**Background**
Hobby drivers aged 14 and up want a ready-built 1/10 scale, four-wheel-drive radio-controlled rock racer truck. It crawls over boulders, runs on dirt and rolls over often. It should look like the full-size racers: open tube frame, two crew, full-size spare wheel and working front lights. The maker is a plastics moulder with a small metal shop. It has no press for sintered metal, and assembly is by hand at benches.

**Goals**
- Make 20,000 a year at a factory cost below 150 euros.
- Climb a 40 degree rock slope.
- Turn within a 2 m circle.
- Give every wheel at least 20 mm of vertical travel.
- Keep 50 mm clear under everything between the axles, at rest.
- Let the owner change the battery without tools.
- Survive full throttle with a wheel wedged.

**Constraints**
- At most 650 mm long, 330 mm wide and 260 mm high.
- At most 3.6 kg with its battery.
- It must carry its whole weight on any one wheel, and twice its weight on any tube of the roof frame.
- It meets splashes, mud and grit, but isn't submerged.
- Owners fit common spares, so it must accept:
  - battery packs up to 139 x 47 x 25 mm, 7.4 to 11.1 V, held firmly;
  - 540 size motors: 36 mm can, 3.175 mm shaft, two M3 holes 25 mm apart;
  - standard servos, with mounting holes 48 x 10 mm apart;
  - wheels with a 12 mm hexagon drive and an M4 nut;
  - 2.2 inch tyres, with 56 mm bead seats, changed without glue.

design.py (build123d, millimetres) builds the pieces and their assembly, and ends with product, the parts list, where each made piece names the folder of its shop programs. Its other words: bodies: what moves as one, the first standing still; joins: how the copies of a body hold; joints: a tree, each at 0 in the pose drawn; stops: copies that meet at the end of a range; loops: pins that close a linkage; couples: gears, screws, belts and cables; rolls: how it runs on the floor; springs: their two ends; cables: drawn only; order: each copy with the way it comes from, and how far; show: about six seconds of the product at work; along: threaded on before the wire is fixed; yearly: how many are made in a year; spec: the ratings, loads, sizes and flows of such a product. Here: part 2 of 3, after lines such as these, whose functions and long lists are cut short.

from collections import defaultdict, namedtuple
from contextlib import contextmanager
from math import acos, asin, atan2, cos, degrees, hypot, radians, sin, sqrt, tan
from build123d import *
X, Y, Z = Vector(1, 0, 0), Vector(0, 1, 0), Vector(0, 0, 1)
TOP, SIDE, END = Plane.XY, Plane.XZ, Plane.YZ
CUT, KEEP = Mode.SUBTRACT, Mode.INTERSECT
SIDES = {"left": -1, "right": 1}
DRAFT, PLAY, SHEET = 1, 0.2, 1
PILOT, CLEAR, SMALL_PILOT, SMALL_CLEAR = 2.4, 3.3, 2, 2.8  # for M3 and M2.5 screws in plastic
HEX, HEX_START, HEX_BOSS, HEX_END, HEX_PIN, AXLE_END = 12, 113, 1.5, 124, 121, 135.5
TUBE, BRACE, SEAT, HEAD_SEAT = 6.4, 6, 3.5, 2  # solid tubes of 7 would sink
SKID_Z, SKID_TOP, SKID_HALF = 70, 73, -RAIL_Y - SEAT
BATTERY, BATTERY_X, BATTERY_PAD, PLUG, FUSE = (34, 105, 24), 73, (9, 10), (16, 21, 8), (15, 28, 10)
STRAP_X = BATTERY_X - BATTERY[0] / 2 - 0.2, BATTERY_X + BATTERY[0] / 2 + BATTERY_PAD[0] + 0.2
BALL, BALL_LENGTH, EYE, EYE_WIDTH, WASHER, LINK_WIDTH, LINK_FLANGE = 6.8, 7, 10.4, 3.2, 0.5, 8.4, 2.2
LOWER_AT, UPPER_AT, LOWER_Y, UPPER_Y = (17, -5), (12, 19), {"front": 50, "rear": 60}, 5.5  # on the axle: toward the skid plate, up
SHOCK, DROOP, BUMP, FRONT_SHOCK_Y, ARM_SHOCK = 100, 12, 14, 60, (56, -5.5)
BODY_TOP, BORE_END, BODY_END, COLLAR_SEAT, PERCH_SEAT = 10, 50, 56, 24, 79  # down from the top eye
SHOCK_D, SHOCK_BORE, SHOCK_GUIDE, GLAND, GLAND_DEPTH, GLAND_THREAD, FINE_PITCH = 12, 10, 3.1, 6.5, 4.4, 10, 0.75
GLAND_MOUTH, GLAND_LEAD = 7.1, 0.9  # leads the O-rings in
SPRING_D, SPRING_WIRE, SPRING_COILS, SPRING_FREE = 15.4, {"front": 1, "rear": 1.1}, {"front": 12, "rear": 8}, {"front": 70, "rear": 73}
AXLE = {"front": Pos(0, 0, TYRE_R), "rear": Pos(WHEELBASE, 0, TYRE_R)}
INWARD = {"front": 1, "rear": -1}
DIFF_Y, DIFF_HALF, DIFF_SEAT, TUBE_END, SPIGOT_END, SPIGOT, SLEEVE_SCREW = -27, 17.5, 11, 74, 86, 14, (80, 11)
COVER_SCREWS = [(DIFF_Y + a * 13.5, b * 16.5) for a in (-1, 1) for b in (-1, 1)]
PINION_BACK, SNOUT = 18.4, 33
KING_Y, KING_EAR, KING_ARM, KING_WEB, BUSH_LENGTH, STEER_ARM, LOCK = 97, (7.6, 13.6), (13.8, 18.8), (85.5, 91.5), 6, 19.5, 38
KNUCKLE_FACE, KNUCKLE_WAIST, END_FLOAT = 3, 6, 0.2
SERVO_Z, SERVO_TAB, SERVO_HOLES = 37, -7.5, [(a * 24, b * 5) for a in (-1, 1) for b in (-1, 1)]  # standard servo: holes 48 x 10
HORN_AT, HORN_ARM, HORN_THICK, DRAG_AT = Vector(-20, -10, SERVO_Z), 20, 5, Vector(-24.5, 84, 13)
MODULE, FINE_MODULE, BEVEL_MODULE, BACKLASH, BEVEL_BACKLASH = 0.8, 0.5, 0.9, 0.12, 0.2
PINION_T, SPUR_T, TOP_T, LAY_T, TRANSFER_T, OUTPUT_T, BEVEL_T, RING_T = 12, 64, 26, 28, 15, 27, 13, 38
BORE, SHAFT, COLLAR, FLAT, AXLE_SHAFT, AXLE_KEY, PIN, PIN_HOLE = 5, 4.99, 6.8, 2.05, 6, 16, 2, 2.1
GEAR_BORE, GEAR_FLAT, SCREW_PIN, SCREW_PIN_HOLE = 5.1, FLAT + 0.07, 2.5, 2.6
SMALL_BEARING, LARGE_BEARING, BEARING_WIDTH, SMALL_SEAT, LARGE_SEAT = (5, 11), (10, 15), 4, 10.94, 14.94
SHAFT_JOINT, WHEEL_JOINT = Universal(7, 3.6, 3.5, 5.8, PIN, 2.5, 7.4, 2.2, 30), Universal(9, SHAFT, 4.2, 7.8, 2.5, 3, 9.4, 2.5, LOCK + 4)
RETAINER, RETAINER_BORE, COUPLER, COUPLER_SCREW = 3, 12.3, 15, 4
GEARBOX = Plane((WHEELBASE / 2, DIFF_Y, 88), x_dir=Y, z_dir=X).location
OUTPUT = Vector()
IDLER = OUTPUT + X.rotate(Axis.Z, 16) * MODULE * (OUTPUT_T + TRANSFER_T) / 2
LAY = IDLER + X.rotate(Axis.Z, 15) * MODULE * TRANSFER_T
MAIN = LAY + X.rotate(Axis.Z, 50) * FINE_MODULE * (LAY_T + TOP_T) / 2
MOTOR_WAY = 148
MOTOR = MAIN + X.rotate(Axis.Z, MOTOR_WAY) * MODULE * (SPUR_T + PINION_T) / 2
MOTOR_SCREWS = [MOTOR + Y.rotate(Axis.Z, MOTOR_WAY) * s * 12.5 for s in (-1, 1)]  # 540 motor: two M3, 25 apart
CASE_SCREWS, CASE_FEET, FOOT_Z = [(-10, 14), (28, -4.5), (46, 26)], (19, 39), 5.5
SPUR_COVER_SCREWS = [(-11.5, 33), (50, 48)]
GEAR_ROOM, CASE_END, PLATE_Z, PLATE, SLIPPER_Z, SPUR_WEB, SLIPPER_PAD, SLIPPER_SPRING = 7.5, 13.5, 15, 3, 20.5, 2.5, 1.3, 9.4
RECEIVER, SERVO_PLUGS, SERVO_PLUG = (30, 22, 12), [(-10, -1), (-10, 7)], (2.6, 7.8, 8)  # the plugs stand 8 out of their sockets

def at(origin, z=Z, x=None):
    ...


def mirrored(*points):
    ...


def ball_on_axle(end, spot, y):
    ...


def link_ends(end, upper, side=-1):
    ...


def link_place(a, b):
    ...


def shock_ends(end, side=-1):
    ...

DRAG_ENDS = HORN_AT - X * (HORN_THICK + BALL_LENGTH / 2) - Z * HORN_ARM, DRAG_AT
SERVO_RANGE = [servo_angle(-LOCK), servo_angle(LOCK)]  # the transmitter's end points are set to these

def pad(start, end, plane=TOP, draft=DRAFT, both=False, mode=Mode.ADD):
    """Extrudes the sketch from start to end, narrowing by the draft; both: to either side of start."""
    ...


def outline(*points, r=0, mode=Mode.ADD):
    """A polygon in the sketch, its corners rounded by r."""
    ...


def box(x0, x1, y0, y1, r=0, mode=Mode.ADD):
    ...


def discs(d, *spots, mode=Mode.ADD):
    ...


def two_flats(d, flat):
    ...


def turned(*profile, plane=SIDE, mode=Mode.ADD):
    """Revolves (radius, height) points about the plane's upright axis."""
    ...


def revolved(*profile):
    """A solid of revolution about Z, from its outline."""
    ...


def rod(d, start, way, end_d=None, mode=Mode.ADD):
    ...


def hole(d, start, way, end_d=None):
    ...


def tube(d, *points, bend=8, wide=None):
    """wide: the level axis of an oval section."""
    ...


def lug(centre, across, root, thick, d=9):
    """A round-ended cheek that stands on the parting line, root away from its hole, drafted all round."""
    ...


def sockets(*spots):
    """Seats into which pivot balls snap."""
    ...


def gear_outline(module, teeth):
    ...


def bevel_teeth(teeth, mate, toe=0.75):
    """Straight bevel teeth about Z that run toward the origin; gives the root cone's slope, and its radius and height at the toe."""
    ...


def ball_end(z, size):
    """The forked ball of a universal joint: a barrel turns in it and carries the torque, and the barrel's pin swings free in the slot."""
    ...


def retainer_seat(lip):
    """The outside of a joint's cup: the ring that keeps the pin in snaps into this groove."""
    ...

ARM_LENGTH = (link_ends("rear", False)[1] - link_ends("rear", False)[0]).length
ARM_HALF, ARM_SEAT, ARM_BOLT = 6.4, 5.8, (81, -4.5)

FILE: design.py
def arm_channel():
    with BuildPart() as p:
        with pad(-25, 14, SIDE, 0.6):
            outline(*mirrored((11, 0.9), (25, 3.85), (ARM_BOLT[0] - 2.3, 3.85)))
            outline(*mirrored((ARM_BOLT[0] + 2.3, 3.85), (ARM_LENGTH - 19, 3.85), (ARM_LENGTH - 12, 1.4)))
        with pad(-25, 3, SIDE, 0.6):
            box(ARM_SHOCK[0] - 12, ARM_SHOCK[0] + 10, -4.6, 4.6)
    return p.part


def make_trailing_arm():
    with BuildPart() as p:
        with pad(0, ARM_HALF, both=True):
            outline((4, -4), (20, -8.5), (58, -13), (92, -11.5), (ARM_LENGTH - 4, -4), (ARM_LENGTH - 4, 4), (4, 4))
        with pad(0, 15, SIDE, 0, True, KEEP):
            outline(*mirrored((3, 1.4), (8, 1.6), (25, ARM_HALF + 1), (ARM_LENGTH - 18, ARM_HALF + 1), (ARM_LENGTH - 8, 1.6), (ARM_LENGTH - 3, 1.4)))
        with pad(0, EYE_WIDTH / 2, draft=0, both=True):
            discs(EYE, (0, 0), (ARM_LENGTH, 0))
        add(arm_channel(), mode=CUT)
        with Locations(ARM_BOLT, (97, -1)):
            hole(PILOT, -Z * 7, Z * 14)
        with Locations(ARM_SHOCK):
            hole(CLEAR, -Z * 7, Z * 14)
            for way in (Z, -Z):
                hole(6.8, way * ARM_SEAT, way)
        sockets((0, 0), (ARM_LENGTH, 0))
    return p.part


CAP_LEDGE, VENT, VENT_AT = BODY_TOP - 0.8, 1.2, Vector(3.2, 0, -6)


def make_diaphragm():  # seals the cap, and gives way to the 0.2 cm3 that the shaft displaces
    with BuildPart() as p:
        revolved((3.2, -3.7), (4.5, -2.4), (4.7, 0), (5.55, 0), (5.55, 1), (3.9, 1), (3.65, -2), (2.8, -2.85))
    return p.part


def make_shock_cap():
    with BuildPart() as p:
        with pad(0, EYE_WIDTH / 2, END, 0, True):
            Circle(EYE / 2)
            box(-4, 4, -7, 0)
        turned((0, -6), (6, -6), (7.5, -7.5), (7.5, -17), (6, -17), (6, -CAP_LEDGE), (4.5, -CAP_LEDGE), (4.5, -8), (0, -8))
        hole(VENT, VENT_AT, -Z * 2)  # vents the room over the diaphragm
        sockets(Rot(0, 90, 0))
    return p.part


def thread_start(d, z, way):
    """A plain lead at the thread's root, for the part of the cap that the tap doesn't reach."""
    return [(d / 2 - 0.45, z), (d / 2 - 0.45, z + way * 1.2), (d / 2, z + way * 1.65)]


def make_shock_body():  # filled with 2.6 cm3 of 30 wt silicone oil and bled before the diaphragm goes in; the oil isn't drawn
    with BuildPart() as p:
        revolved(*thread_start(SHOCK_D, -BODY_TOP, -1), (SHOCK_D / 2, -BORE_END), (GLAND_THREAD / 2, -BORE_END), *thread_start(GLAND_THREAD, -BODY_END, 1)[::-1])
        hole(SHOCK_BORE, Vector(), Z * (1 - BORE_END))
        hole(SHOCK_GUIDE, Vector(), -Z * BODY_END)
        hole(GLAND, -Z * BODY_END, Z * GLAND_DEPTH)
        hole(GLAND_MOUTH, -Z * BODY_END, Z * GLAND_LEAD, GLAND)
    return p.part


def make_shock_collar():
    with BuildPart() as p:
        with pad(0, 3, draft=0):
            Circle(8.5)
            with PolarLocations(8.8, 24, 7.5):
                Circle(0.7, mode=CUT)
            Circle(6, mode=CUT)
    return p.part


SEAL_CAP, SEAL_CAP_FLOOR, SEAL_CAP_DEPTH = 12, 2, 4


def make_seal_cap():
    with BuildPart() as p:
        rod(SEAL_CAP, -Z * SEAL_CAP_FLOOR, Z * (SEAL_CAP_FLOOR + SEAL_CAP_DEPTH))
        hole(GLAND_THREAD, Vector(), Z * SEAL_CAP_DEPTH)
        hole(CLEAR, Vector(), -Z * SEAL_CAP_FLOOR)
    return p.part


PISTON, PISTON_Z, ROD_END_Z = 2.5, BORE_END - 1 - DROOP, PERCH_SEAT + 1
SHOCK_SHAFT = [(1.5, PISTON_Z - ROD_END_Z - 7), (1.5, 0), (1.25, 0), (1.25, 7)]


def make_shock_shaft():
    with BuildPart() as p:
        revolved(*SHOCK_SHAFT)
    return p.part


def make_piston():
    with BuildPart() as p:
        with pad(0, PISTON, draft=0):
            Circle(4.9)
            Circle(1.3, mode=CUT)
            discs(1.2, (-3.6, 0), (3.6, 0), mode=CUT)
    return p.part


def make_rod_end():
    with BuildPart() as p:
        with pad(0, EYE_WIDTH / 2, END, 0, True):
            Circle(EYE / 2)
            box(-2.8, 2.8, 0, 9)
        turned((0, 6), (2.2, 6), (3, 8), (3, SHOCK - ROD_END_Z), (0, SHOCK - ROD_END_Z))
        hole(3, Z * (SHOCK - ROD_END_Z), -Z * 10)
        sockets(Rot(0, 90, 0))
    return p.part


def make_perch():
    with BuildPart() as p:
        turned((1.6, -1), (1.6, 1.5), (6.3, 1.5), (6.4, 0), (8.2, 0), (8.2, -1.5), (4.6, -3), (3.1, -3), (3.1, -1))
    return p.part


def make_ring(outer, inner, height):
    with BuildPart() as p:
        with pad(0, height, draft=0):
            Circle(outer / 2)
            Circle(inner / 2, mode=CUT)
    return p.part


BUMP_STOP = PERCH_SEAT - 1.5 - BUMP - BODY_END - SEAL_CAP_FLOOR


def make_bump_stop():
    return make_ring(7, 3, BUMP_STOP)


def make_spring(end):
    return make_ring(SPRING_D, SPRING_D - 2 * SPRING_WIRE[end], PERCH_SEAT - COLLAR_SEAT)


# Axles

CHAMBER = Plane((0, DIFF_Y, 0))


def chamber(way):
    """Half of the gear chamber, with its flange; it opens at X = 0."""
    with BuildPart(mode=Mode.PRIVATE) as half:
        turned(*mirrored((0, DIFF_HALF), (8.2, DIFF_HALF), (10.8, DIFF_HALF - 0.6), (12, 14.5), (19, 11), (20.6, 6)), plane=CHAMBER)
        split(bisect_by=END, keep=Keep.TOP if way > 0 else Keep.BOTTOM)
        with pad(0, way * 2.5, END, 0):
            box(DIFF_Y - DIFF_HALF, DIFF_Y + DIFF_HALF, -22, 22, 5)
    add(half.part)


def chamber_room():
    seat = DIFF_SEAT + BEARING_WIDTH
    turned(*mirrored((0, DIFF_HALF), (6.4, DIFF_HALF), (6.5, seat), (7.5, seat), (7.5, DIFF_SEAT), (10, DIFF_SEAT), (17.5, 9.2), (18.4, 6)), plane=CHAMBER, mode=CUT)


def tube_bore(side):
    start = DIFF_Y + side * DIFF_HALF
    length = SPIGOT_END - side * start
    return 9, Y * start, Y * side * length, 9 + length * 0.018


def make_axle_housing(end):
    (lx, lz), (ux, uz) = LOWER_AT, UPPER_AT
    with BuildPart() as p:
        for side in SIDES.values():
            start = DIFF_Y + side * DIFF_HALF
            rod(16, Y * start, Y * (side * TUBE_END - start))
            with pad(-side * TUBE_END, -side * SPIGOT_END, SIDE, 0.6):
                RegularPolygon(SPIGOT / 2, 8, major_radius=False, rotation=22.5)
            for y, thick, d in ((5, 3, 9), (-7.5, 8, 6) if end == "front" else (-6.5, 6, 5.6)):
                lug(Vector(lx, side * (LOWER_Y[end] + y), lz), Y, -X * lx, thick, d)
        with pad(0, 9, draft=0, both=True, mode=CUT):  # draft on the tubes' ends, between which the cover sits
            outline(*[(x, DIFF_Y + y) for x, y in mirrored((0, DIFF_HALF), (-9, DIFF_HALF + PLAY))])
        chamber(1)
        with BuildPart():  # a collar and a rib tie each tube to the chamber
            turned(*mirrored((0, DIFF_HALF + 11), (7.6, DIFF_HALF + 11), (10.5, DIFF_HALF + 2), (10.5, DIFF_HALF - 1)), plane=CHAMBER)
            split(bisect_by=END)
        with BuildPart():
            with pad(0, 19, END, 0.6):
                box(DIFF_Y - DIFF_HALF - 26, DIFF_Y + DIFF_HALF + 26, 1.5, 5.5)
            with pad(0, 6, draft=0, mode=KEEP):
                outline(*[(x, DIFF_Y + y) for x, y in mirrored((2, DIFF_HALF + 25), (5, DIFF_HALF + 25), (18, DIFF_HALF - 2), (18, 6))])
        with pad(0, 6, END):  # the truss's flange
            outline((-64, 5), (-46, 26), (30, 26), (52, 5), (48, 5), (29.2, 24), (-45.2, 24), (-60.5, 5))
        with pad(0, 3, END, 0):  # its web, and the gussets under the tubes
            outline((-62, 5), (-45.5, 25), (29.5, 25), (50, 5))
            outline((18, 11), (18, 20), (27, 20), (36.5, 11), r=2, mode=CUT)
            outline(*[(DIFF_Y + y, z) for z, y in mirrored((-6, DIFF_HALF + 14), (-19, DIFF_HALF - 1))])
        for y in (-33, -15)[:1 + (end == "rear")]:  # the truss's screws are moulded on
            rod(5.6, Vector(0, y, 25), Z * 2.6)
        for y, thick in ((-12.25, 6.5), (0, 4), (11.75, 5.5)):
            lug(Vector(ux, y, uz), Y, -X * ux, thick, 8)
        with Locations((0, DIFF_Y)):
            rod(18, X * 12, X * (SNOUT - 12), 16)
            for turn in range(0, 360, 60):
                with Locations(Rot(turn + 30, 0, 0)), pad(0, SNOUT - 2, END, 0.6):
                    box(-1.3, 1.3, 5, 11)
        with Locations(*[(0, y, z) for y, z in COVER_SCREWS]):
            rod(6, Vector(), X * 7, 5.7)
            hole(SMALL_PILOT, Vector(), X * 6)
        if end == "front":
            for reach in (SERVO_TAB, 3):
                with pad(0, reach, END):
                    for side in SIDES.values():
                        box(side * 20.4, side * 27, 23, SERVO_Z + 9)
            with pad(SERVO_TAB, 3, END, 0, mode=CUT):
                discs(PILOT, *[(y, SERVO_Z + z) for y, z in SERVO_HOLES])
        chamber_room()
        with Locations((0, DIFF_Y)):
            hole(14.6, Vector(), X * PINION_BACK, 14.2)
            hole(8.6, X * PINION_BACK, X * (SNOUT - PINION_BACK), 8.9)
            for x in (PINION_BACK, SNOUT - BEARING_WIDTH):
                hole(SMALL_SEAT, X * x, X * BEARING_WIDTH)
        for side in SIDES.values():
            hole(*tube_bore(side))
            hole(PILOT, Vector(0, side * SLEEVE_SCREW[0], -8), Z * 16)
            hole(CLEAR, Vector(lx, side * LOWER_Y[end], lz), Y * side * 8)
            hole(PILOT, Vector(lx, side * LOWER_Y[end], lz), -Y * side * 11.6)
        hole(CLEAR, Vector(ux, -UPPER_Y, uz), Y * 22)
        hole(PILOT, Vector(ux, -UPPER_Y, uz), -Y * 11)
    return p.part if end == "front" else p.part.mirror(END)


def make_diff_cover():
    with BuildPart() as p:
        chamber(-1)
        with BuildPart():  # the keel over the ring gear
            turned(*mirrored((0, 5), (20, 5), (21.8, 3.5)), plane=CHAMBER)
            split(bisect_by=END, keep=Keep.BOTTOM)
        with pad(-2, -17, END), Locations((DIFF_Y, 0)), GridLocations(0, 6, 1, 3):  # ribs
            Rectangle(2 * DIFF_HALF - 3, 2)
        chamber_room()
        with pad(-15, -2.5, END, mode=CUT):
            discs(5.6, *COVER_SCREWS)
        with pad(0, -2.5, END, 0, mode=CUT):
            discs(SMALL_CLEAR, *COVER_SCREWS)
    return p.part


def sleeve(top):
    """Sits on the end of the axle tube; Z runs outward from the middle of the axle, X is up."""
    rod(19, Z * TUBE_END, Z * (top - TUBE_END), 18.6)
    for s in (-1, 1):
        lug(Vector(s * (SLEEVE_SCREW[1] - 2), 0, SLEEVE_SCREW[0]), X, Z * (TUBE_END - SLEEVE_SCREW[0]), 4, 6.4)


def sleeve_socket():
    with pad(TUBE_END, SPIGOT_END, draft=0.6, mode=CUT):
        RegularPolygon((SPIGOT + 0.1) / 2, 8, major_radius=False, rotation=22.5)
    hole(PILOT, Vector(-12, 0, SLEEVE_SCREW[0]), X * 24)


def make_c_hub():
    web, face = KING_WEB
    a, b = [Y * KING_Y + Vector(r, KNUCKLE_FACE).rotate(Axis.Z, -LOCK) for r in (7.7, 10)]
    with BuildPart() as p:
        with pad(0, 4, END, 0, True):  # the knuckle's face meets these stops at full lock
            for s in (-1, 1):
                outline((s * 5.2, face), (s * a.X, a.Y), (s * b.X, b.Y), (s * b.X, face))
        with pad(face, KING_Y, mode=KEEP):
            two_flats(18.6, 3.2)
        sleeve(face)
        for s in (-1, 1):
            lug(Vector(s * sum(KING_ARM) / 2, 0, KING_Y), X, Z * (88.5 - KING_Y), KING_ARM[1] - KING_ARM[0], 9.5)
        with pad(web, face):
            box(-KING_ARM[1] - 0.25, KING_ARM[1] + 0.25, -5.2, 5.2)
        with pad(web, web + 2.5, draft=0, mode=CUT), GridLocations(2 * KING_ARM[1], 0, 2, 1):  # cores out the arms' roots
            RectangleRounded(13, 3.6, 1)
        sleeve_socket()
        hole(SMALL_SEAT, Z * SPIGOT_END, Z * BEARING_WIDTH)
        hole(9.6, Z * SPIGOT_END, Z * (face - SPIGOT_END))
        hole(4.6, Vector(-20, 0, KING_Y), X * 40)
    return p.part


def make_axle_adapter():
    with BuildPart() as p:
        sleeve(SPIGOT_END + 1.2)
        revolved((8.4, SPIGOT_END), (7.7, HEX_START + 1))
        sleeve_socket()
        turned((0, SPIGOT_END), (6, SPIGOT_END), (5.6, HEX_START - 4), (SMALL_SEAT / 2, HEX_START - 4), (SMALL_SEAT / 2, HEX_START), (4.5, HEX_START), (4.5, HEX_START + 1), (0, HEX_START + 1), mode=CUT)
    return p.part

def make_knuckle():
    """The origin is on the king pin, which runs along X; Z runs out along the stub axle and the arm points to +Y."""
    end = HEX_START - KING_Y
    with BuildPart() as p:
        revolved((9.8, KNUCKLE_FACE), (10, KNUCKLE_WAIST), (9.8, 8), (7.6, end))
        for s in (-1, 1):
            lug(X * s * sum(KING_EAR) / 2, X, Z * KNUCKLE_WAIST, KING_EAR[1] - KING_EAR[0], 8)
            lug(Vector(s * (BUSH_LENGTH / 2 + 2), STEER_ARM), X, Z * KNUCKLE_WAIST, 4, 7.5)
        with pad(KNUCKLE_WAIST, 9, draft=15):
            box(-7.1, 7.1, 0, STEER_ARM + 4)
            box(-KING_EAR[1], KING_EAR[1], -4.1, 4.1)
        with pad(KNUCKLE_WAIST, KNUCKLE_FACE):
            for s in (-1, 1):
                box(s * 3.2, s * 6.9, 5, STEER_ARM)
        turned((0, KNUCKLE_FACE + 4), (6.5, KNUCKLE_FACE + 4), (4.4, end - 5.5), (4.4, end), (0, end), mode=CUT)
        hole(LARGE_SEAT, Z * KNUCKLE_FACE, Z * BEARING_WIDTH)
        hole(SMALL_SEAT, Z * end, -Z * BEARING_WIDTH)
        with Locations((0, 0), (0, STEER_ARM)):
            hole(PILOT, -X * 14, X * 28)
    return p.part


BUSH = [(2.25, 0), (2.25, BUSH_LENGTH - 0.6), (3, BUSH_LENGTH - 0.6), (3, BUSH_LENGTH)]
BUSH_BORE = 3.1


def make_bush():
    with BuildPart() as p:
        revolved(*BUSH)
        hole(BUSH_BORE, Vector(), Z * BUSH_LENGTH)
    return p.part


def make_tie_rod():
    eyes, x = [Vector(-STEER_ARM, s * KING_Y) for s in (-1, 1)], DRAG_AT.X + BALL_LENGTH / 2
    with BuildPart() as p:
        tube(BRACE, *[Vector(-STEER_ARM - crank, y) for crank, y in ((1.5, -89), (11.5, -58), (11.5, 8), (2, 30), (0.8, 89))], bend=15, wide=9)  # oval in the plane of its crank
        with pad(-0.3, 2.2, draft=0, both=True):
            for eye in eyes:
                discs(8.4, eye)
                box(eye.X - 3.5, eye.X + 1.5, eye.Y * 0.9, eye.Y)
        lug(Vector(x + 3.25, DRAG_AT.Y, DRAG_AT.Z), X, -Z * DRAG_AT.Z, 6.5, 6)
        with Locations(*eyes):
            hole(4.6, -Z * 3, Z * 6)
        hole(PILOT, DRAG_AT, X * 12)
    return p.part


def make_drag_link():
    length = (DRAG_ENDS[1] - DRAG_ENDS[0]).length
    with BuildPart() as p:
        turned((0, 5), (1.5, 5), (3.7, 10), (3.7, length - 10), (1.5, length - 5), (0, length - 5), plane=Plane(Vector(), x_dir=-Y, z_dir=Z))
        with pad(0, EYE_WIDTH / 2, draft=0, both=True):
            discs(EYE, (0, 0), (length, 0))
            box(0, length, -2.4, 2.4)
        with pad(4, -0.8, mode=CUT):  # the rod is cored from behind, so that it doesn't sink
            box(11, length - 11, -1, 1, 0.8)
        sockets((0, 0), (length, 0))
    return p.part


def spline(d):  # servo spline, 23 teeth
    outline(*[X.rotate(Axis.Z, 180 / 23 * k) * (d / 2 - 0.3 * (k % 2)) for k in range(46)])


def make_horn():
    with BuildPart() as p:
        with pad(0, HORN_THICK, draft=2):
            outline((-4.8, -5), (HORN_ARM + 3.5, -3.3), (HORN_ARM + 3.5, 3.3), (-4.8, 5), r=3)
        with pad(0, 3, draft=0, mode=CUT):
            spline(6)
        with pad(HORN_THICK, 2, draft=5, mode=CUT):
            box(6, HORN_ARM - 4.5, -1.8, 1.8, 1)
        hole(CLEAR, Vector(), Z * HORN_THICK)
        hole(2.6, X * HORN_ARM, Z * HORN_THICK)
    return p.part


RING_R, RING_RIM, JOURNAL = 17.4, 7.2, 9.99


def make_ring_gear():
    seat = DIFF_SEAT + BEARING_WIDTH
    journal = [(5.8, DIFF_SEAT), (JOURNAL / 2, DIFF_SEAT), (JOURNAL / 2, seat - 1.2), (4.7, seat)]
    with BuildPart() as p:
        _, toe = bevel_teeth(RING_T, BEVEL_T)
        rod(2 * RING_R, Z * RING_RIM, -Z * RING_RIM, 2 * RING_R - 0.4, KEEP)
        revolved(*[(r, -z) for r, z in journal[::-1]], (6.1, 5.5), (toe[0] - 1, 5.5), toe, (RING_R, RING_RIM), (16.4, 8.6), (6, 8.6), *journal)
        with pad(0, seat, draft=0, both=True, mode=CUT):
            two_flats(GEAR_BORE, GEAR_FLAT)
    return p.part


BEVEL_NOSE, BEVEL_HEEL = 12.5, 16.8


def make_bevel_pinion():
    with BuildPart() as p:
        slope, toe = bevel_teeth(BEVEL_T, RING_T)
        split(bisect_by=TOP.offset(BEVEL_HEEL), keep=Keep.BOTTOM)
        revolved((toe[0] - 0.2, BEVEL_NOSE), toe, (BEVEL_HEEL / slope, BEVEL_HEEL), (3.6, PINION_BACK - 0.6), (COLLAR / 2, PINION_BACK))
        with pad(BEVEL_NOSE, PINION_BACK, draft=0, mode=CUT):
            two_flats(GEAR_BORE, GEAR_FLAT)
    return p.part


def flatted(z0, z1, *flats):
    with pad(z0, z1, draft=0, mode=CUT):
        for x in flats:
            box(x, 3 * x, -5, 5)


INPUT_SHAFT = [(3, BEVEL_NOSE - 1), (3, BEVEL_NOSE), (SHAFT / 2, BEVEL_NOSE), (SHAFT / 2, SNOUT + 7)]
INPUT_PIN, OUTPUT_PIN = SNOUT + COUPLER_SCREW, CASE_END + PLAY + COUPLER_SCREW
AXLE_TIP = [(SHAFT / 2, HEX_END - 0.5), (2, HEX_END - 0.5), (2, AXLE_END)]  # bearing seat and the wheel's M4 thread
STUB_CUP = [(1.95, WHEEL_JOINT.cup / 2), (WHEEL_JOINT.cup / 2, 1.95), (WHEEL_JOINT.cup / 2, 1 - WHEEL_JOINT.lip), (WHEEL_JOINT.cup / 2 + 1, -WHEEL_JOINT.lip)]
# The wheel's nut clamps only the outer bearing, against a shoulder; the inner one has end float
STUB_STEM = [(5.7, KNUCKLE_FACE - END_FLOAT), (JOURNAL / 2, KNUCKLE_FACE - END_FLOAT), (JOURNAL / 2, KNUCKLE_FACE + BEARING_WIDTH), (3.3, 9.5),
             *[(r, z - KING_Y) for r, z in ((3.3, HEX_START - BEARING_WIDTH), (SHAFT / 2, HEX_START - BEARING_WIDTH), *AXLE_TIP)]]
COUPLER_HUB, COUPLER_DEPTH, BARREL_PLAY = [(COLLAR / 2, 0), (6, 1.2), (6, 8.5), (SHAFT_JOINT.neck / 2, 10.5)], 7.5, 0.12


def make_input_shaft():
    with BuildPart() as p:
        revolved(*INPUT_SHAFT)
        flatted(BEVEL_NOSE, SNOUT + 7, FLAT, -FLAT)
        hole(SCREW_PIN_HOLE, Vector(-3, 0, INPUT_PIN), X * 6)
    return p.part


def axle_shaft(end, side):
    """The outline of a half shaft; Z runs outward from the middle of the axle."""
    r, root, seat = SHAFT / 2, side * DIFF_Y + 0.3, HEX_START - BEARING_WIDTH
    if end == "rear":
        return [(r, root), (r, root + AXLE_KEY + 1), (AXLE_SHAFT / 2, root + AXLE_KEY + 2), (AXLE_SHAFT / 2, seat), (r, seat), *AXLE_TIP]
    return [(r, root), (r, KING_Y)]


def make_axle_shaft(end, side):
    profile = axle_shaft(end, side)
    with BuildPart() as p:
        revolved(*profile)
        flatted(profile[0][1], profile[0][1] + AXLE_KEY, FLAT, -FLAT)
        if end == "front":
            ball_end(KING_Y, WHEEL_JOINT)
        else:
            hole(PIN_HOLE, Vector(0, -3, HEX_PIN), Y * 6)
    return p.part


def make_stub_axle():
    with BuildPart() as p:
        revolved(*STUB_CUP, *retainer_seat(WHEEL_JOINT.lip), *STUB_STEM)
        for d, z in ((WHEEL_JOINT.pin + 0.1, 0), (PIN_HOLE, HEX_PIN - KING_Y)):
            hole(d, Vector(0, -7, z), Y * 14)
    return p.part


def make_barrel(size):
    with BuildPart() as p:
        Cylinder((size.barrel - BARREL_PLAY) / 2, size.barrel_length)
        hole(size.pin + 0.1, -Y * 3, Y * 6)
    return p.part


def make_coupler():
    with BuildPart() as p:
        revolved(*COUPLER_HUB, (SHAFT_JOINT.neck / 2, COUPLER))
        ball_end(COUPLER, SHAFT_JOINT)
        hole(BORE, Vector(), Z * COUPLER_DEPTH)
        hole(4, Z * COUPLER_SCREW, X * 7)  # a screw pin passes through the shaft into the far wall
        hole(SCREW_PIN_HOLE, Z * COUPLER_SCREW, -X * 7)
    return p.part


DRIVESHAFT, SPLINE, SPLINE_LAND = 68, 6.3, 32  # square bar and socket taper alike, 0.3 apart


def driveshaft_cup(d, length, bore, cone_end=10):
    """The pin's retainer rides up a cone to its groove."""
    cup, seat = SHAFT_JOINT.cup / 2, retainer_seat(SHAFT_JOINT.lip)
    turned((cup + 0.1, -SHAFT_JOINT.lip), *seat, (seat[-1][0], 5), (d / 2, cone_end), (d / 2, length), (0, length), (0, bore[1]), (bore[0] / 2, bore[1]), (cup - 0.1, 5))
    hole(PIN_HOLE, -Y * 7, Y * 14)


def make_pin_retainer():
    return make_ring(RETAINER_BORE + 1.4, RETAINER_BORE, RETAINER)


def make_driveshaft_sleeve():
    with BuildPart() as p:
        driveshaft_cup(11.5, DRIVESHAFT, (6.2, DRIVESHAFT - SPLINE_LAND))
        with pad(DRIVESHAFT, DRIVESHAFT - SPLINE_LAND, draft=0.5, mode=CUT):
            RectangleRounded(SPLINE, SPLINE, 1.1, rotation=45)
    return p.part


def make_driveshaft_bar():  # the slim half sits at the gearbox, where it swings past the skid plate's link brackets
    with BuildPart() as p:
        driveshaft_cup(8.4, 28, (4, 26), 16)
        with pad(28, DRIVESHAFT, draft=0.5):
            RectangleRounded(SPLINE, SPLINE, 1.1, rotation=45)
    return p.part


# Gearbox: Z runs rearward along the shafts. Both stages share one case

def make_gear_case(way):
    shafts = [(OUTPUT, MODULE * (OUTPUT_T + 2)), (IDLER, MODULE * (TRANSFER_T + 2)), (LAY, FINE_MODULE * (LAY_T + 2)), (MAIN, FINE_MODULE * (TOP_T + 2))]
    floor = SKID_TOP - GEARBOX.position.Z
    with BuildPart() as p:
        for centre, tip in shafts:
            rod(tip + 6, centre, Z * (GEAR_ROOM + 2), tip + 5.6)
            rod(15, centre, Z * CASE_END, 14.6)
        with pad(0, PLATE_Z if way > 0 else 10):
            discs(7, *CASE_SCREWS)
        with pad(0, GEAR_ROOM):
            box(27, 29, -3, 0)
        with pad(0, GEAR_ROOM + 1.5):
            for x, top in zip(CASE_FEET, (0, 12)):
                box(x - 3, x + 3, floor, floor + 9)
                box(x - 1.2, x + 1.2, floor, top)
        for centre, tip in shafts:
            hole(tip + 1.8, centre, Z * GEAR_ROOM, tip + 1.4)
            hole(SMALL_SEAT, centre, Z * (GEAR_ROOM + BEARING_WIDTH))
            hole(8, centre, Z * (CASE_END if centre == OUTPUT or centre == MAIN and way > 0 else GEAR_ROOM + BEARING_WIDTH + 0.4))
        with Locations(*CASE_SCREWS):  # spigots line the halves up
            if way > 0:
                hole(CLEAR + 0.2, Vector(), Z * PLATE_Z, CLEAR - 0.1)
                hole(5 + PLAY, Vector(), Z * 1.7)
            else:
                rod(5, Vector(), -Z * 1.5)
                hole(PILOT + 0.1, -Z * 1.5, Z * 10, PILOT - 0.1)
        for x in CASE_FEET:
            hole(PILOT, Vector(x, floor, FOOT_Z), Y * 8)
    return p.part if way > 0 else p.part.mirror(TOP)


GEAR_FACE, GEAR_END, PINNED_HUB, GEAR_PIN = (0.4, GEAR_ROOM - 0.5), GEAR_ROOM - 0.15, 8.4, -3.5


def gear_hub(hub=False, pinned=False):
    """A collar meets the bearing; a hub reaches across the case's joint to the other one."""
    start = -GEAR_END if hub else 0.05
    boss = [(COLLAR / 2, start + 0.9), (PINNED_HUB / 2, start + 0.9), (PINNED_HUB / 2, GEAR_FACE[0])] if pinned else [(COLLAR / 2, GEAR_FACE[0])]
    return [(COLLAR / 2, start), *boss]


def make_gear(module, teeth, hub=False, pinned=False):
    with BuildPart() as p:
        with pad(*GEAR_FACE, draft=0):
            gear_outline(module, teeth)
        revolved(*gear_hub(hub, pinned), (COLLAR / 2, GEAR_FACE[1]), (COLLAR / 2, GEAR_END))
        if pinned:
            hole(BORE, -Z * GEAR_ROOM, Z * 2 * GEAR_ROOM)
            hole(PIN_HOLE, Vector(0, -5, GEAR_PIN), Y * 10)
        else:
            with pad(0, GEAR_ROOM, draft=0, both=True, mode=CUT):
                two_flats(GEAR_BORE, GEAR_FLAT)
    return p.part


def make_flat_shaft(half, *pins):
    with BuildPart() as p:
        Cylinder(SHAFT / 2, 2 * half)
        flatted(-half, half, FLAT, -FLAT)
        for z in pins:
            hole(SCREW_PIN_HOLE, Vector(-3, 0, z), X * 6)
    return p.part


LAY_HALF, OUTPUT_HALF, MAIN_THREAD, MAIN_END = GEAR_ROOM + BEARING_WIDTH + 0.2, CASE_END + 7, 33, 44
MAIN_SHAFT = [(SHAFT / 2, -11.3), (SHAFT / 2, MAIN_THREAD), (2, MAIN_THREAD), (2, MAIN_END)]


SPACER = 2.1


def make_spacer():  # between a coupler and its bearing's inner ring: the pair locates the output shaft
    return make_ring(COLLAR, BORE + PLAY, SPACER)


def make_main_shaft():
    with BuildPart() as p:
        revolved(*MAIN_SHAFT)
        flatted(SLIPPER_Z, MAIN_THREAD, FLAT, -FLAT)
        hole(PIN_HOLE, Vector(0, -5, GEAR_PIN), Y * 10)
    return p.part


def make_slipper_disc():
    with BuildPart() as p:
        with pad(0, 1, draft=0):
            Circle(16.5)
        with pad(0, 1, draft=0, mode=CUT):
            two_flats(5.1, FLAT + 0.05)
    return p.part


def make_slipper_pad():  # phenolic friction compound
    with BuildPart() as p:
        with pad(0, SLIPPER_PAD, draft=0):
            RegularPolygon(16.4, 6, major_radius=False)
            Circle(7.6, mode=CUT)
    return p.part


SLIPPER_COIL, SLIPPER_WIRE, SLIPPER_FREE = 8.5, 1.4, 12  # 92 N at friction 0.35: slips at 0.15 N m at the motor, 4.6 at the wheels
SPUR_BUSH, SPUR_HUB = 8, 4.6


def make_slipper_spring():
    return make_ring(SLIPPER_COIL, SLIPPER_COIL - 2 * SLIPPER_WIRE, SLIPPER_SPRING)


def make_spur_bush():  # turns with the shaft; the spur runs on it when the slipper slips
    with BuildPart() as p:
        rod(SPUR_BUSH - 0.15, Vector(), Z * SPUR_HUB)
        with pad(0, SPUR_HUB, draft=0, mode=CUT):
            two_flats(GEAR_BORE, GEAR_FLAT)
    return p.part


def make_spur():
    with BuildPart() as p:
        with pad(0, 2.9, draft=0, both=True):
            gear_outline(MODULE, SPUR_T)
        for s in (-1, 1):
            hole(43, Z * s * 1.95, Z * s)
            with pad(s * SPUR_WEB / 2, s * 2, draft=0, mode=CUT):
                RegularPolygon(16.5, 6, major_radius=False)
        Cylinder(6, SPUR_HUB)
        Cylinder(SPUR_BUSH / 2, 6, mode=CUT)
    return p.part


PINION_FACE, PINION_SCREW, PINION_LENGTH, PINION_HUB, PINION_BORE, MOTOR_FLAT = 6.5, 9, 11.5, 7.5, 3.2, 1.2  # the hub stays under the hob's run-out


def make_pinion():
    with BuildPart() as p:
        with pad(0, PINION_FACE, draft=0):
            gear_outline(MODULE, PINION_T)
        rod(PINION_HUB, Z * PINION_FACE, Z * (PINION_LENGTH - PINION_FACE))
        hole(PINION_BORE, Vector(), Z * PINION_LENGTH)
        hole(3, Z * PINION_SCREW, X * 4)
    return p.part


def round_gears(spur, pinion):
    """The outline round spur and pinion."""
    lean = degrees(acos((spur - pinion) / (MOTOR - MAIN).length))
    a, b, c, d, e, f = [centre + X.rotate(Axis.Z, MOTOR_WAY + turn) * r for centre, r, turn in (
        (MAIN, spur, lean), (MAIN, spur, 180), (MAIN, spur, -lean), (MOTOR, pinion, -lean), (MOTOR, pinion, 0), (MOTOR, pinion, lean))]
    add(Face(Wire([Edge.make_three_point_arc(a, b, c), Edge.make_line(c, d), Edge.make_three_point_arc(d, e, f), Edge.make_line(f, a)])))


def make_motor_plate():
    with BuildPart() as p:
        with pad(0, PLATE, draft=2):
            round_gears(29.5, 19)
        with pad(0, PLATE, draft=2):
            outline((-14, 10), (-6, 10), (8, 22), (-6, 42), (-16, 36), r=2.5)
        rod(10, Vector(SPUR_COVER_SCREWS[1]), Z * PLATE, 9.8)
        with pad(PLATE, 0, draft=2, mode=CUT):
            discs(9, MAIN)
            discs(CLEAR + PLAY, *CASE_SCREWS)
            discs(2.7, *SPUR_COVER_SCREWS)
            for spot, d in zip((MOTOR, *MOTOR_SCREWS), (13.4, 3.5, 3.5)):
                with Locations(spot):
                    SlotCenterToCenter(3, d, rotation=MOTOR_WAY)
    return p.part


def make_spur_cover():
    with BuildPart() as p:
        with pad(0, 12):
            round_gears(29.5, 19)
        with pad(0, 3, draft=0):
            for spot, toward in zip(SPUR_COVER_SCREWS, (MOTOR, MAIN)):
                way = (toward - Vector(spot)).normalized()
                with Locations(Vector(spot) + way * 2):
                    SlotCenterToCenter(4, 7, rotation=degrees(atan2(way.Y, way.X)))
        for centre, height in ((MAIN, 29), (MOTOR, 17)):
            rod(19, centre + Z * 11, Z * (height - 11), 17)
        with pad(0, 10.3, mode=CUT):
            round_gears(27.8, 17.3)
        for centre, height in ((MAIN, 29), (MOTOR, 17)):
            hole(15.6, centre + Z * 10, Z * (height - 11.7), 13.8)
        with pad(0, 3, draft=0, mode=CUT):
            discs(CLEAR, *SPUR_COVER_SCREWS)
    return p.part


# Bought parts

def make_screw(d, length, head="button"):
    key = d - 1 + 0.5 * ((d, head) == (2.5, "cap"))
    with BuildPart() as p:
        top = {"button": [(0.95 * d, 0), (0.95 * d, 0.1 * d), (0.75 * d, 0.38 * d), (0.42 * d, 0.55 * d)], "cap": [(0.9 * d, 0), (0.9 * d, 0.9 * d), (0.8 * d, d)], "flat": [(1.12 * d, 0)]}[head]
        turned((0, -length), (0.4 * d, -length), (d / 2, 0.3 - length), (d / 2, -0.62 * d * (head == "flat")), *top, (0, top[-1][1]))
        with pad(top[-1][1], top[-1][1] - 1.1, draft=0, mode=CUT):
            RegularPolygon(key / 2, 6, major_radius=False)
    return p.part


def make_set_screw(length):
    with BuildPart() as p:
        revolved((1.15, -length), (1.5, 0.35 - length), (1.5, 0))
        with pad(0, -1.2, draft=0, mode=CUT):
            RegularPolygon(0.75, 6, major_radius=False)
    return p.part


def make_screw_pin():
    with BuildPart() as p:
        revolved((SCREW_PIN / 2, -8), (SCREW_PIN / 2, 0), (2, 0), (2, 4))
        with pad(4, 2, draft=0, mode=CUT):
            RegularPolygon(1, 6, major_radius=False)
    return p.part


def make_hexagon_bolt(d, length, flats, height):
    with BuildPart() as p:
        with pad(0, height, draft=0):
            RegularPolygon(flats / 2, 6, major_radius=False)
        rod(d, Vector(), -Z * length)
    return p.part


def make_nut(d, flats, height, collar=0):
    with BuildPart() as p:
        with pad(0, height, draft=0):
            RegularPolygon(flats / 2, 6, major_radius=False)
        if collar:
            rod(flats - 0.4, Z * height, Z * collar, flats - 1.3)
        hole(d, Vector(), Z * 10)
    return p.part


def make_wing_nut():
    with BuildPart() as p:
        rod(8, Vector(), Z * 5.2, 6.4)
        with pad(0, 0.8, SIDE, 0, True):
            for s in (-1, 1):
                outline((s * 3, 1.8), (s * 10, 7.5), (s * 10, 9.2), (s * 6.8, 10.4), (s * 3, 5.2))
        hole(4, Vector(), Z * 6)
    return p.part


def make_pin(d, length):
    with BuildPart() as p:
        rod(d, Vector(), Z * length)
    return p.part


def make_bearing_ring(size, outer):
    bore, outside = size
    return make_ring(outside, bore + 1.9, BEARING_WIDTH) if outer else make_ring(bore + 1.8, bore, BEARING_WIDTH)


def make_o_ring():
    with BuildPart() as p:
        Torus(2.5, 1)
    return p.part


def make_motor():
    with BuildPart() as p:
        turned((1.65, 2.5), (6.5, 2.5), (6.5, 0), (17, 0), (18, -1), (18, -50), (6, -50), (6, -52), (0, -52), (0, -10), (1.65, -10))
        for s in (-1, 1):
            hole(3, Y * s * 12.5, -Z * 5)
            with pad(-50, -53, draft=0):
                box(-2, 2, s * 12, s * 12.6)
    return p.part


def make_motor_shaft():
    with BuildPart() as p:
        rod(3.175, -Z * 10, Z * 27)
        flatted(4, 17, MOTOR_FLAT)
    return p.part


def make_servo():
    """Z runs along the shaft from the back of the tabs, Y is up."""
    face = SERVO_TAB - HORN_AT.X
    with BuildPart() as p:
        with pad(-28, face - 3, draft=0):
            RectangleRounded(40, 20, 1.5)
        with pad(0, 2.5, draft=0):
            RectangleRounded(54, 18, 1.5)
            discs(4.5, *SERVO_HOLES, mode=CUT)
        rod(13, Vector(-HORN_AT.Y, 0, face - 3), Z * 2.5)
        hole(6.1, Vector(-HORN_AT.Y, 0, face), -Z * 8)
    return p.part


def make_servo_shaft():
    with BuildPart() as p:
        rod(6, Vector(), -Z * 8)
        with pad(0, 3, draft=0):
            spline(5.9)
        hole(3, Z * 3, -Z * 7)
    return p.part


def make_block(length, width, height, fins=0):
    with BuildPart() as p:
        with pad(0, height - 5 * bool(fins), draft=0):
            RectangleRounded(length, width, 2)
        if fins:
            with pad(height - 5, height, draft=0), GridLocations(0, 3.5, 1, fins):
                Rectangle(length - 12, 1.5)
    return p.part


def make_receiver():
    with BuildPart() as p:
        add(make_block(*RECEIVER))
        with Locations(*[(x, y, RECEIVER[2] + SERVO_PLUG[2] / 2) for x, y in SERVO_PLUGS]):
            Box(*SERVO_PLUG)
    return p.part

def make_strap():
    front, rear = STRAP_X
    with BuildPart() as p:
        with pad(0, 8, SIDE, 0, True):
            for t, mode in ((1, Mode.ADD), (0, CUT)):
                outline((front - t, -2 - t), (rear + t, -2 - t), (rear + t, BATTERY_PAD[1] + t / 3), (rear - BATTERY_PAD[0] + t / 2, BATTERY[2] + t), (front - t, BATTERY[2] + t), mode=mode)
    return p.part


def make_body_clip():
    with BuildPart() as p:
        tube(1, *[Vector(*v) for v in ((-9, 0), (13, 0), (13, 6), (6, 6), (4, 2), (0, 4), (-4, 1.6), (-8, 3.4))], bend=1.6)
    return p.part


# Where each copy sits, what it moves with, and the step that puts it there

spots, bodies = defaultdict(list), defaultdict(list, frame=[])
joins, joints, loops, couples, springs, stops = [], [], [], [], [], []
AT_REST = {f"{end} {side} shock rod": 0 for end in AXLE for side in SIDES}


def last(piece, before=0):
    return f"{piece}-{len(spots[piece]) - before}"


def fit(piece, body, spot, way=1, travel=40):
    """way: a direction, or 1 or -1 along the piece's own Z."""
    spots[piece].append(spot)
    bodies[body].append(last(piece))
    return {"put": [last(piece)], "from": Plane(spot).z_dir * way if isinstance(way, int) else way, "travel": travel}


def group(name, steps, way, travel=80):
    return [{"group": name, "steps": steps}, {"put": ["@" + name], "from": way, "travel": travel}]


def join(a, b, how):
    joins.append([last(a), last(b), how])


def joint(name, kind, on_body, where, axis, **more):
    joints.append({"name": name, "type": kind, "on": on_body, "moves": name, "at": where, "axis": axis, **more})


def screw(size, body, where, way):
    return fit(f"Screw {size}", body, at(where, way), travel=float(size.split("x")[1]) + 4)


def bearing(size, seat, still, turning, spot, way=1):
    step = fit(f"{size} bearing outer ring", still, spot, way)
    if seat:
        join(f"{size} bearing outer ring", seat, "press")
    step["put"] += fit(f"{size} bearing inner ring", turning, spot)["put"]
    return step


def pin(d, length, into, body, spot):
    """A cross pin along Y of the spot: set into a piece with retaining compound, or loose and shut in."""
    step = fit(f"Pin {d}x{length}", body, spot * Rot(90, 0, 0) * Pos(0, 0, -length / 2), travel=15)
    if into:
        join(f"Pin {d}x{length}", into, "glue")
    return step


def retainer(cup, body, spot, travel):
    step = fit("Pin retainer", body, spot * Pos(0, 0, -RETAINER / 2), travel=travel)
    join("Pin retainer", cup, "snap")
    return step


def ball(eye, body, where, axis, link=None):
    """A pivot ball, snapped into its eye and screwed to the body. With link, it closes a loop: it swivels in that link and sits on the body's screw."""
    name = f"{link} ball" if link else body
    step = fit("Pivot ball", name, at(where, axis), travel=10)
    join("Pivot ball", eye, "snap")
    if link:
        joint(name, "ball", link, where, axis)
        loops.extend({"between": [name, body], "at": where + axis * s * 2.5, "axis": axis} for s in (-1, 1))
    return step


def washer(body, centre, way):
    """On the open side of a pivot ball; it is wider than the ball, so the eye can't come off."""
    return fit("Ball washer", body, at(centre + way * BALL_LENGTH / 2, way), travel=7)


def ball_screw(size, body, centre, way):
    return [washer(body, centre, way), screw(size, body, centre + way * (BALL_LENGTH / 2 + WASHER), way)]


def meshed(turn, centre, teeth, other, other_teeth):
    """The angle at which the other gear meshes with one that stands at turn."""
    way = degrees(atan2((other - centre).Y, (other - centre).X))
    return way + 180 + (180 + (way - turn) * teeth) / other_teeth


def gearbox():
    idler = meshed(0, OUTPUT, OUTPUT_T, IDLER, TRANSFER_T)
    lay = meshed(idler, IDLER, TRANSFER_T, LAY, TRANSFER_T)
    main = meshed(lay, LAY, LAY_T, MAIN, TOP_T)
    turns = {"output": (OUTPUT, 0), "idler": (IDLER, idler), "lay shaft": (LAY, lay), "main shaft": (MAIN, main), "motor": (MOTOR, meshed(main, MAIN, SPUR_T, MOTOR, PINION_T))}
    axis = {name: GEARBOX * Pos(centre) * Rot(0, 0, turn) for name, (centre, turn) in turns.items()}
    shafts, flip, back = list(axis)[:4], Rot(180, 0, 0), PLATE_Z + PLATE
    for name, spot in axis.items():
        joint(name, "hinge", "frame", spot.position, X, **({"after": {**AT_REST, "servo": 0}} if name == "motor" else {}))
    for follows, drive, ratio, gears in (("main shaft", "motor", PINION_T / SPUR_T, ["Spur-1", "Pinion-1"]), ("lay shaft", "main shaft", TOP_T / LAY_T, ["Lay gear-1", "Top gear-1"]),
                                         ("idler", "lay shaft", 1, ["Idler gear-1", "Transfer gear-1"]), ("output", "idler", TRANSFER_T / OUTPUT_T, ["Output gear-1", "Idler gear-1"])):
        couples.append({"follows": follows, "drive": drive, "ratio": -ratio, "between": gears})

    def point(spot, z):
        return (GEARBOX * Pos(Vector(spot) + Z * z)).position

    def slipper(piece, z):
        return fit(piece, "main shaft", axis["main shaft"] * Pos(0, 0, SLIPPER_Z + z))

    motor, spur = GEARBOX * Pos(MOTOR + Z * PLATE_Z) * Rot(0, 0, MOTOR_WAY), 1 + SLIPPER_PAD + SPUR_WEB / 2
    nut = 2 * spur + SLIPPER_SPRING
    springs.append({"copy": "Slipper spring-1", "from": ["main shaft", point(MAIN, SLIPPER_Z + nut - SLIPPER_SPRING)], "to": ["main shaft", point(MAIN, SLIPPER_Z + nut)]})
    return [
        fit("Gear case front", "frame", GEARBOX),
        *[bearing("Small", "Gear case front", "frame", s, axis[s] * Pos(0, 0, -GEAR_ROOM - BEARING_WIDTH)) for s in shafts],
        fit("Output shaft", "output", axis["output"]), fit("Output gear", "output", axis["output"] * flip, X),
        fit("Lay shaft", "idler", axis["idler"]), fit("Idler gear", "idler", axis["idler"] * flip, X),
        fit("Lay shaft", "lay shaft", axis["lay shaft"]), fit("Transfer gear", "lay shaft", axis["lay shaft"] * flip, X), fit("Lay gear", "lay shaft", axis["lay shaft"]),
        *group("main shaft", [fit("Main shaft", "main shaft", axis["main shaft"]), fit("Top gear", "main shaft", axis["main shaft"], -1),
                              pin(PIN, 8, "Main shaft", "main shaft", axis["main shaft"] * Pos(0, 0, GEAR_PIN))], X),
        *group("rear case", [fit("Gear case rear", "frame", GEARBOX), *[bearing("Small", "Gear case rear", "frame", s, axis[s] * Pos(0, 0, GEAR_ROOM), -1) for s in shafts]], X),
        fit("Motor plate", "frame", GEARBOX * Pos(0, 0, PLATE_Z)), *[screw("M3x25", "frame", point(s, back), X) for s in CASE_SCREWS],
        {**fit("Motor", "frame", motor, -1, 70), "put": ["Motor-1", *fit("Motor shaft", "motor", axis["motor"] * Pos(0, 0, PLATE_Z))["put"]]},
        *[fit("Motor screw", "frame", at(point(s, back), X)) for s in MOTOR_SCREWS],
        slipper("Slipper disc", 0), slipper("Slipper pad", 1), slipper("Spur bush", spur - SPUR_HUB / 2), slipper("Spur", spur), slipper("Slipper pad", spur + SPUR_WEB / 2), slipper("Slipper disc", 2 * spur - 1),
        slipper("Slipper spring", 2 * spur), slipper("Slipper washer", nut), slipper("Lock nut M4", nut + 0.8),
        fit("Pinion", "motor", axis["motor"] * Pos(0, 0, SLIPPER_Z)), fit("Pinion screw", "motor", axis["motor"] * Pos(MOTOR_FLAT + 3, 0, SLIPPER_Z + PINION_SCREW) * Rot(0, 90, 0)),
        fit("Spur cover", "frame", GEARBOX * Pos(0, 0, back)), *[screw("M3x6", "frame", point(s, back + 3), X) for s in SPUR_COVER_SCREWS]]


def driveshaft_ends(end):
    return GEARBOX.position - X * INWARD[end] * (CASE_END + PLAY + COUPLER), ball_on_axle(end, (SNOUT + COUPLER, 0), DIFF_Y)


def driveshaft_half(end, half):
    """Coupler, barrel, cup, pin and retainer of one universal joint, and the screw pin that holds it on its shaft."""
    centre, other = driveshaft_ends(end)[::1 if half == "bar" else -1]
    shaft, way, flat = ("output", -X * INWARD[end], -Y) if half == "bar" else (f"{end} pinion", X * INWARD[end], -Y * INWARD[end])
    hub, cup, body = at(centre - way * COUPLER, way, flat), at(centre, other - centre, Y), f"{end} {half}"
    steps = [fit("Coupler", shaft, hub), fit("Barrel", body + " barrel", cup * Rot(0, 90, 0)), fit(f"Driveshaft {half}", body, cup),
             pin(PIN, 12, None, body, cup), retainer(f"Driveshaft {half}", body, cup, DRIVESHAFT + 5)]
    spacer = [fit("Spacer", shaft, hub * Pos(0, 0, -SPACER))] if half == "bar" else []
    return [*spacer, *group(body, steps, way, 30), fit("Screw pin", shaft, hub * Pos(FLAT, 0, COUPLER_SCREW) * Rot(0, 90, 0), travel=13)]


def shock(end, side):
    top, foot = shock_ends(end, SIDES[side])
    across = Y if end == "front" else Plane(link_place(*link_ends(end, False, SIDES[side]))).z_dir
    name, rod_, spot, axis = f"{end} {side} shock", f"{end} {side} shock rod", at(top, top - foot, across), (top - foot).normalized()

    def down(z):
        return spot * Pos(0, 0, -z)

    joint(name, "ball", "frame", top, axis)
    joint(rod_, "slide", name, top, axis, range=[-DROOP, BUMP], lifted=True, after={other: 0 for other in (*AT_REST, "servo") if end not in other})
    stack = [("Shock shaft", 0), ("Piston washer", 0), ("Piston", WASHER), ("Piston washer", WASHER + PISTON), ("Piston nut", 2 * WASHER + PISTON)]
    steps = [fit("Shock body", name, spot), *[fit("O-ring", name, down(BODY_END - z), -1) for z in (3.3, 1.1)], fit("Seal cap", name, down(BODY_END), -1),
             *group(rod_, [fit(piece, rod_, down(PISTON_Z - z)) for piece, z in stack], axis),
             fit("Shock collar", name, down(COLLAR_SEAT)), fit("Diaphragm", name, down(BODY_TOP + 0.1)), fit("Shock cap", name, spot), fit("Bump stop", rod_, down(PERCH_SEAT - 1.5), -1),
             fit(f"{end.title()} spring", name, down(PERCH_SEAT), -1, 70), fit("Perch", rod_, down(PERCH_SEAT), -1), fit("Rod end", rod_, down(SHOCK), -1),
             ball("Shock cap", "frame", top, Y), ball("Rod end", "front axle", foot, Y, rod_) if end == "front" else ball("Rod end", rod_, foot, across)]
    if end == "rear":
        loops.extend({"between": [rod_, f"rear {side} lower link"], "at": foot + across * s * 3, "axis": across} for s in (-1, 1))
    springs.append({"copy": last(f"{end.title()} spring"), "from": [name, down(COLLAR_SEAT).position], "to": [rod_, down(PERCH_SEAT).position]})
    stops.extend([{"joint": rod_, "at": BUMP, "between": [last("Bump stop"), last("Seal cap")]}, {"joint": rod_, "at": -DROOP, "between": [last("Piston washer", 1), last("Shock body")]}])
    return name, steps


def link(end, side, upper):
    (a, b), name = link_ends(end, upper, SIDES[side]), f"{end} {side} {'upper' if upper else 'lower'} link"
    piece = "Trailing arm" if end == "rear" and not upper else f"{end.title()} {'upper' if upper else 'lower'} link"
    joint(name, "ball", "frame", a, b - a)
    if carries := side == "left" and not upper:
        joint(f"{end} axle", "ball", name, b, b - a)
    return group(name, [fit(piece, name, link_place(a, b)), ball(piece, "frame", a, Y), ball(piece, f"{end} axle", b, Y, None if carries else name)], X * INWARD[end], 30)


def steering_hub(side):
    s, name = SIDES[side], f"{side} knuckle"
    out, wheel = Y * s, f"front {side} wheel"
    king, shaft = at(AXLE["front"].position + out * KING_Y, out, -Z * s), at(AXLE["front"].position, out, X)
    centre, cup = king.position, shaft * Pos(0, 0, KING_Y)
    joint(name, "hinge", "front axle", centre, Z)
    joint(wheel, "hinge", name, centre, Y)
    joint(f"{side} barrel", "hinge", "front ring", centre, X)
    loops.append({"between": [f"{side} barrel", wheel], "at": centre + Z * 5.4, "axis": Z})
    drive = [fit(f"Front shaft {side}", "front ring", shaft), fit("Wheel joint barrel", f"{side} barrel", cup * Rot(0, 90, 0)), fit("Stub axle", wheel, cup),
             pin(WHEEL_JOINT.pin, 12, None, wheel, cup), retainer("Stub axle", wheel, cup, 45)]
    hub = [fit("C-hub", "front axle", king * Pos(0, 0, -KING_Y)), bearing("Small", "C-hub", "front axle", "front ring", shaft * Pos(0, 0, SPIGOT_END), -1)]
    knuckle = [fit("Knuckle", name, king), bearing("Large", "Knuckle", name, wheel, king * Pos(0, 0, KNUCKLE_FACE), -1),
               bearing("Small", "Knuckle", name, wheel, shaft * Pos(0, 0, HEX_START - BEARING_WIDTH))]
    return [*group(f"{side} hub", hub, out), *group(f"front {side} shaft", drive, out, 150), *group(name, knuckle, out),
            *[step for way in (Z, -Z) for step in (fit("Bush", name, at(centre + way * KING_EAR[1], way)), screw("M3x12", name, centre + way * (KING_EAR[1] + BUSH_LENGTH), way))]]


def rear_hub(side):
    shaft = at(AXLE["rear"].position, Y * SIDES[side], -X)
    return [fit(f"Rear shaft {side}", "rear ring", shaft, travel=170),
            *group(f"{side} adapter", [fit("Axle adapter", "rear axle", shaft * Rot(0, 0, 90)), bearing("Small", "Axle adapter", "rear axle", "rear ring", shaft * Pos(0, 0, HEX_START - BEARING_WIDTH), -1)], Y * SIDES[side])]


def steering():
    origin, horn = AXLE["front"].position, AXLE["front"].position + HORN_AT
    eyes, (a, b) = [origin + Vector(-STEER_ARM, s * KING_Y) for s in SIDES.values()], [origin + p for p in DRAG_ENDS]
    servo, arm = at(origin + Vector(SERVO_TAB, 0, SERVO_Z), -X, -Y), at(horn, -X, -Z)
    joint("servo", "hinge", "front axle", horn, X, range=SERVO_RANGE, after=AT_REST, holds_by=["Servo shaft-1", "Servo-1"])
    stops.extend({"joint": "servo", "at": angle, "between": [last("Knuckle"), last("C-hub")]} for angle in SERVO_RANGE)
    joint("tie rod", "hinge", "left knuckle", eyes[0], Z)
    joint("drag link", "ball", "servo", a, b - a)
    loops.append({"between": ["tie rod", "right knuckle"], "at": eyes[1], "axis": Z})
    return [{**fit("Servo", "front axle", servo, travel=60), "put": ["Servo-1", *fit("Servo shaft", "servo", arm)["put"]]},
            *[screw("M3x10", "front axle", (servo * Pos(y, z, 2.5)).position, -X) for y, z in SERVO_HOLES],
            fit("Horn", "servo", arm), fit("Horn screw", "servo", arm * Pos(0, 0, HORN_THICK)),
            *group("tie rod", [fit("Tie rod", "tie rod", AXLE["front"]), *[fit("Bush", f"{s} knuckle", Pos(e - Z * BUSH_LENGTH / 2)) for s, e in zip(SIDES, eyes)]], -X),
            *[screw("M3x14", f"{s} knuckle", e + Z * (BUSH_LENGTH / 2 + 4), Z) for s, e in zip(SIDES, eyes)],
            *group("drag link", [fit("Drag link", "drag link", link_place(a, b)), ball("Drag link", "servo", a, X), ball("Drag link", "tie rod", b, X, "drag link")], -X),
            *ball_screw("M3x12", "servo", a, -X), *ball_screw("M3x14", "tie rod", b, -X)]
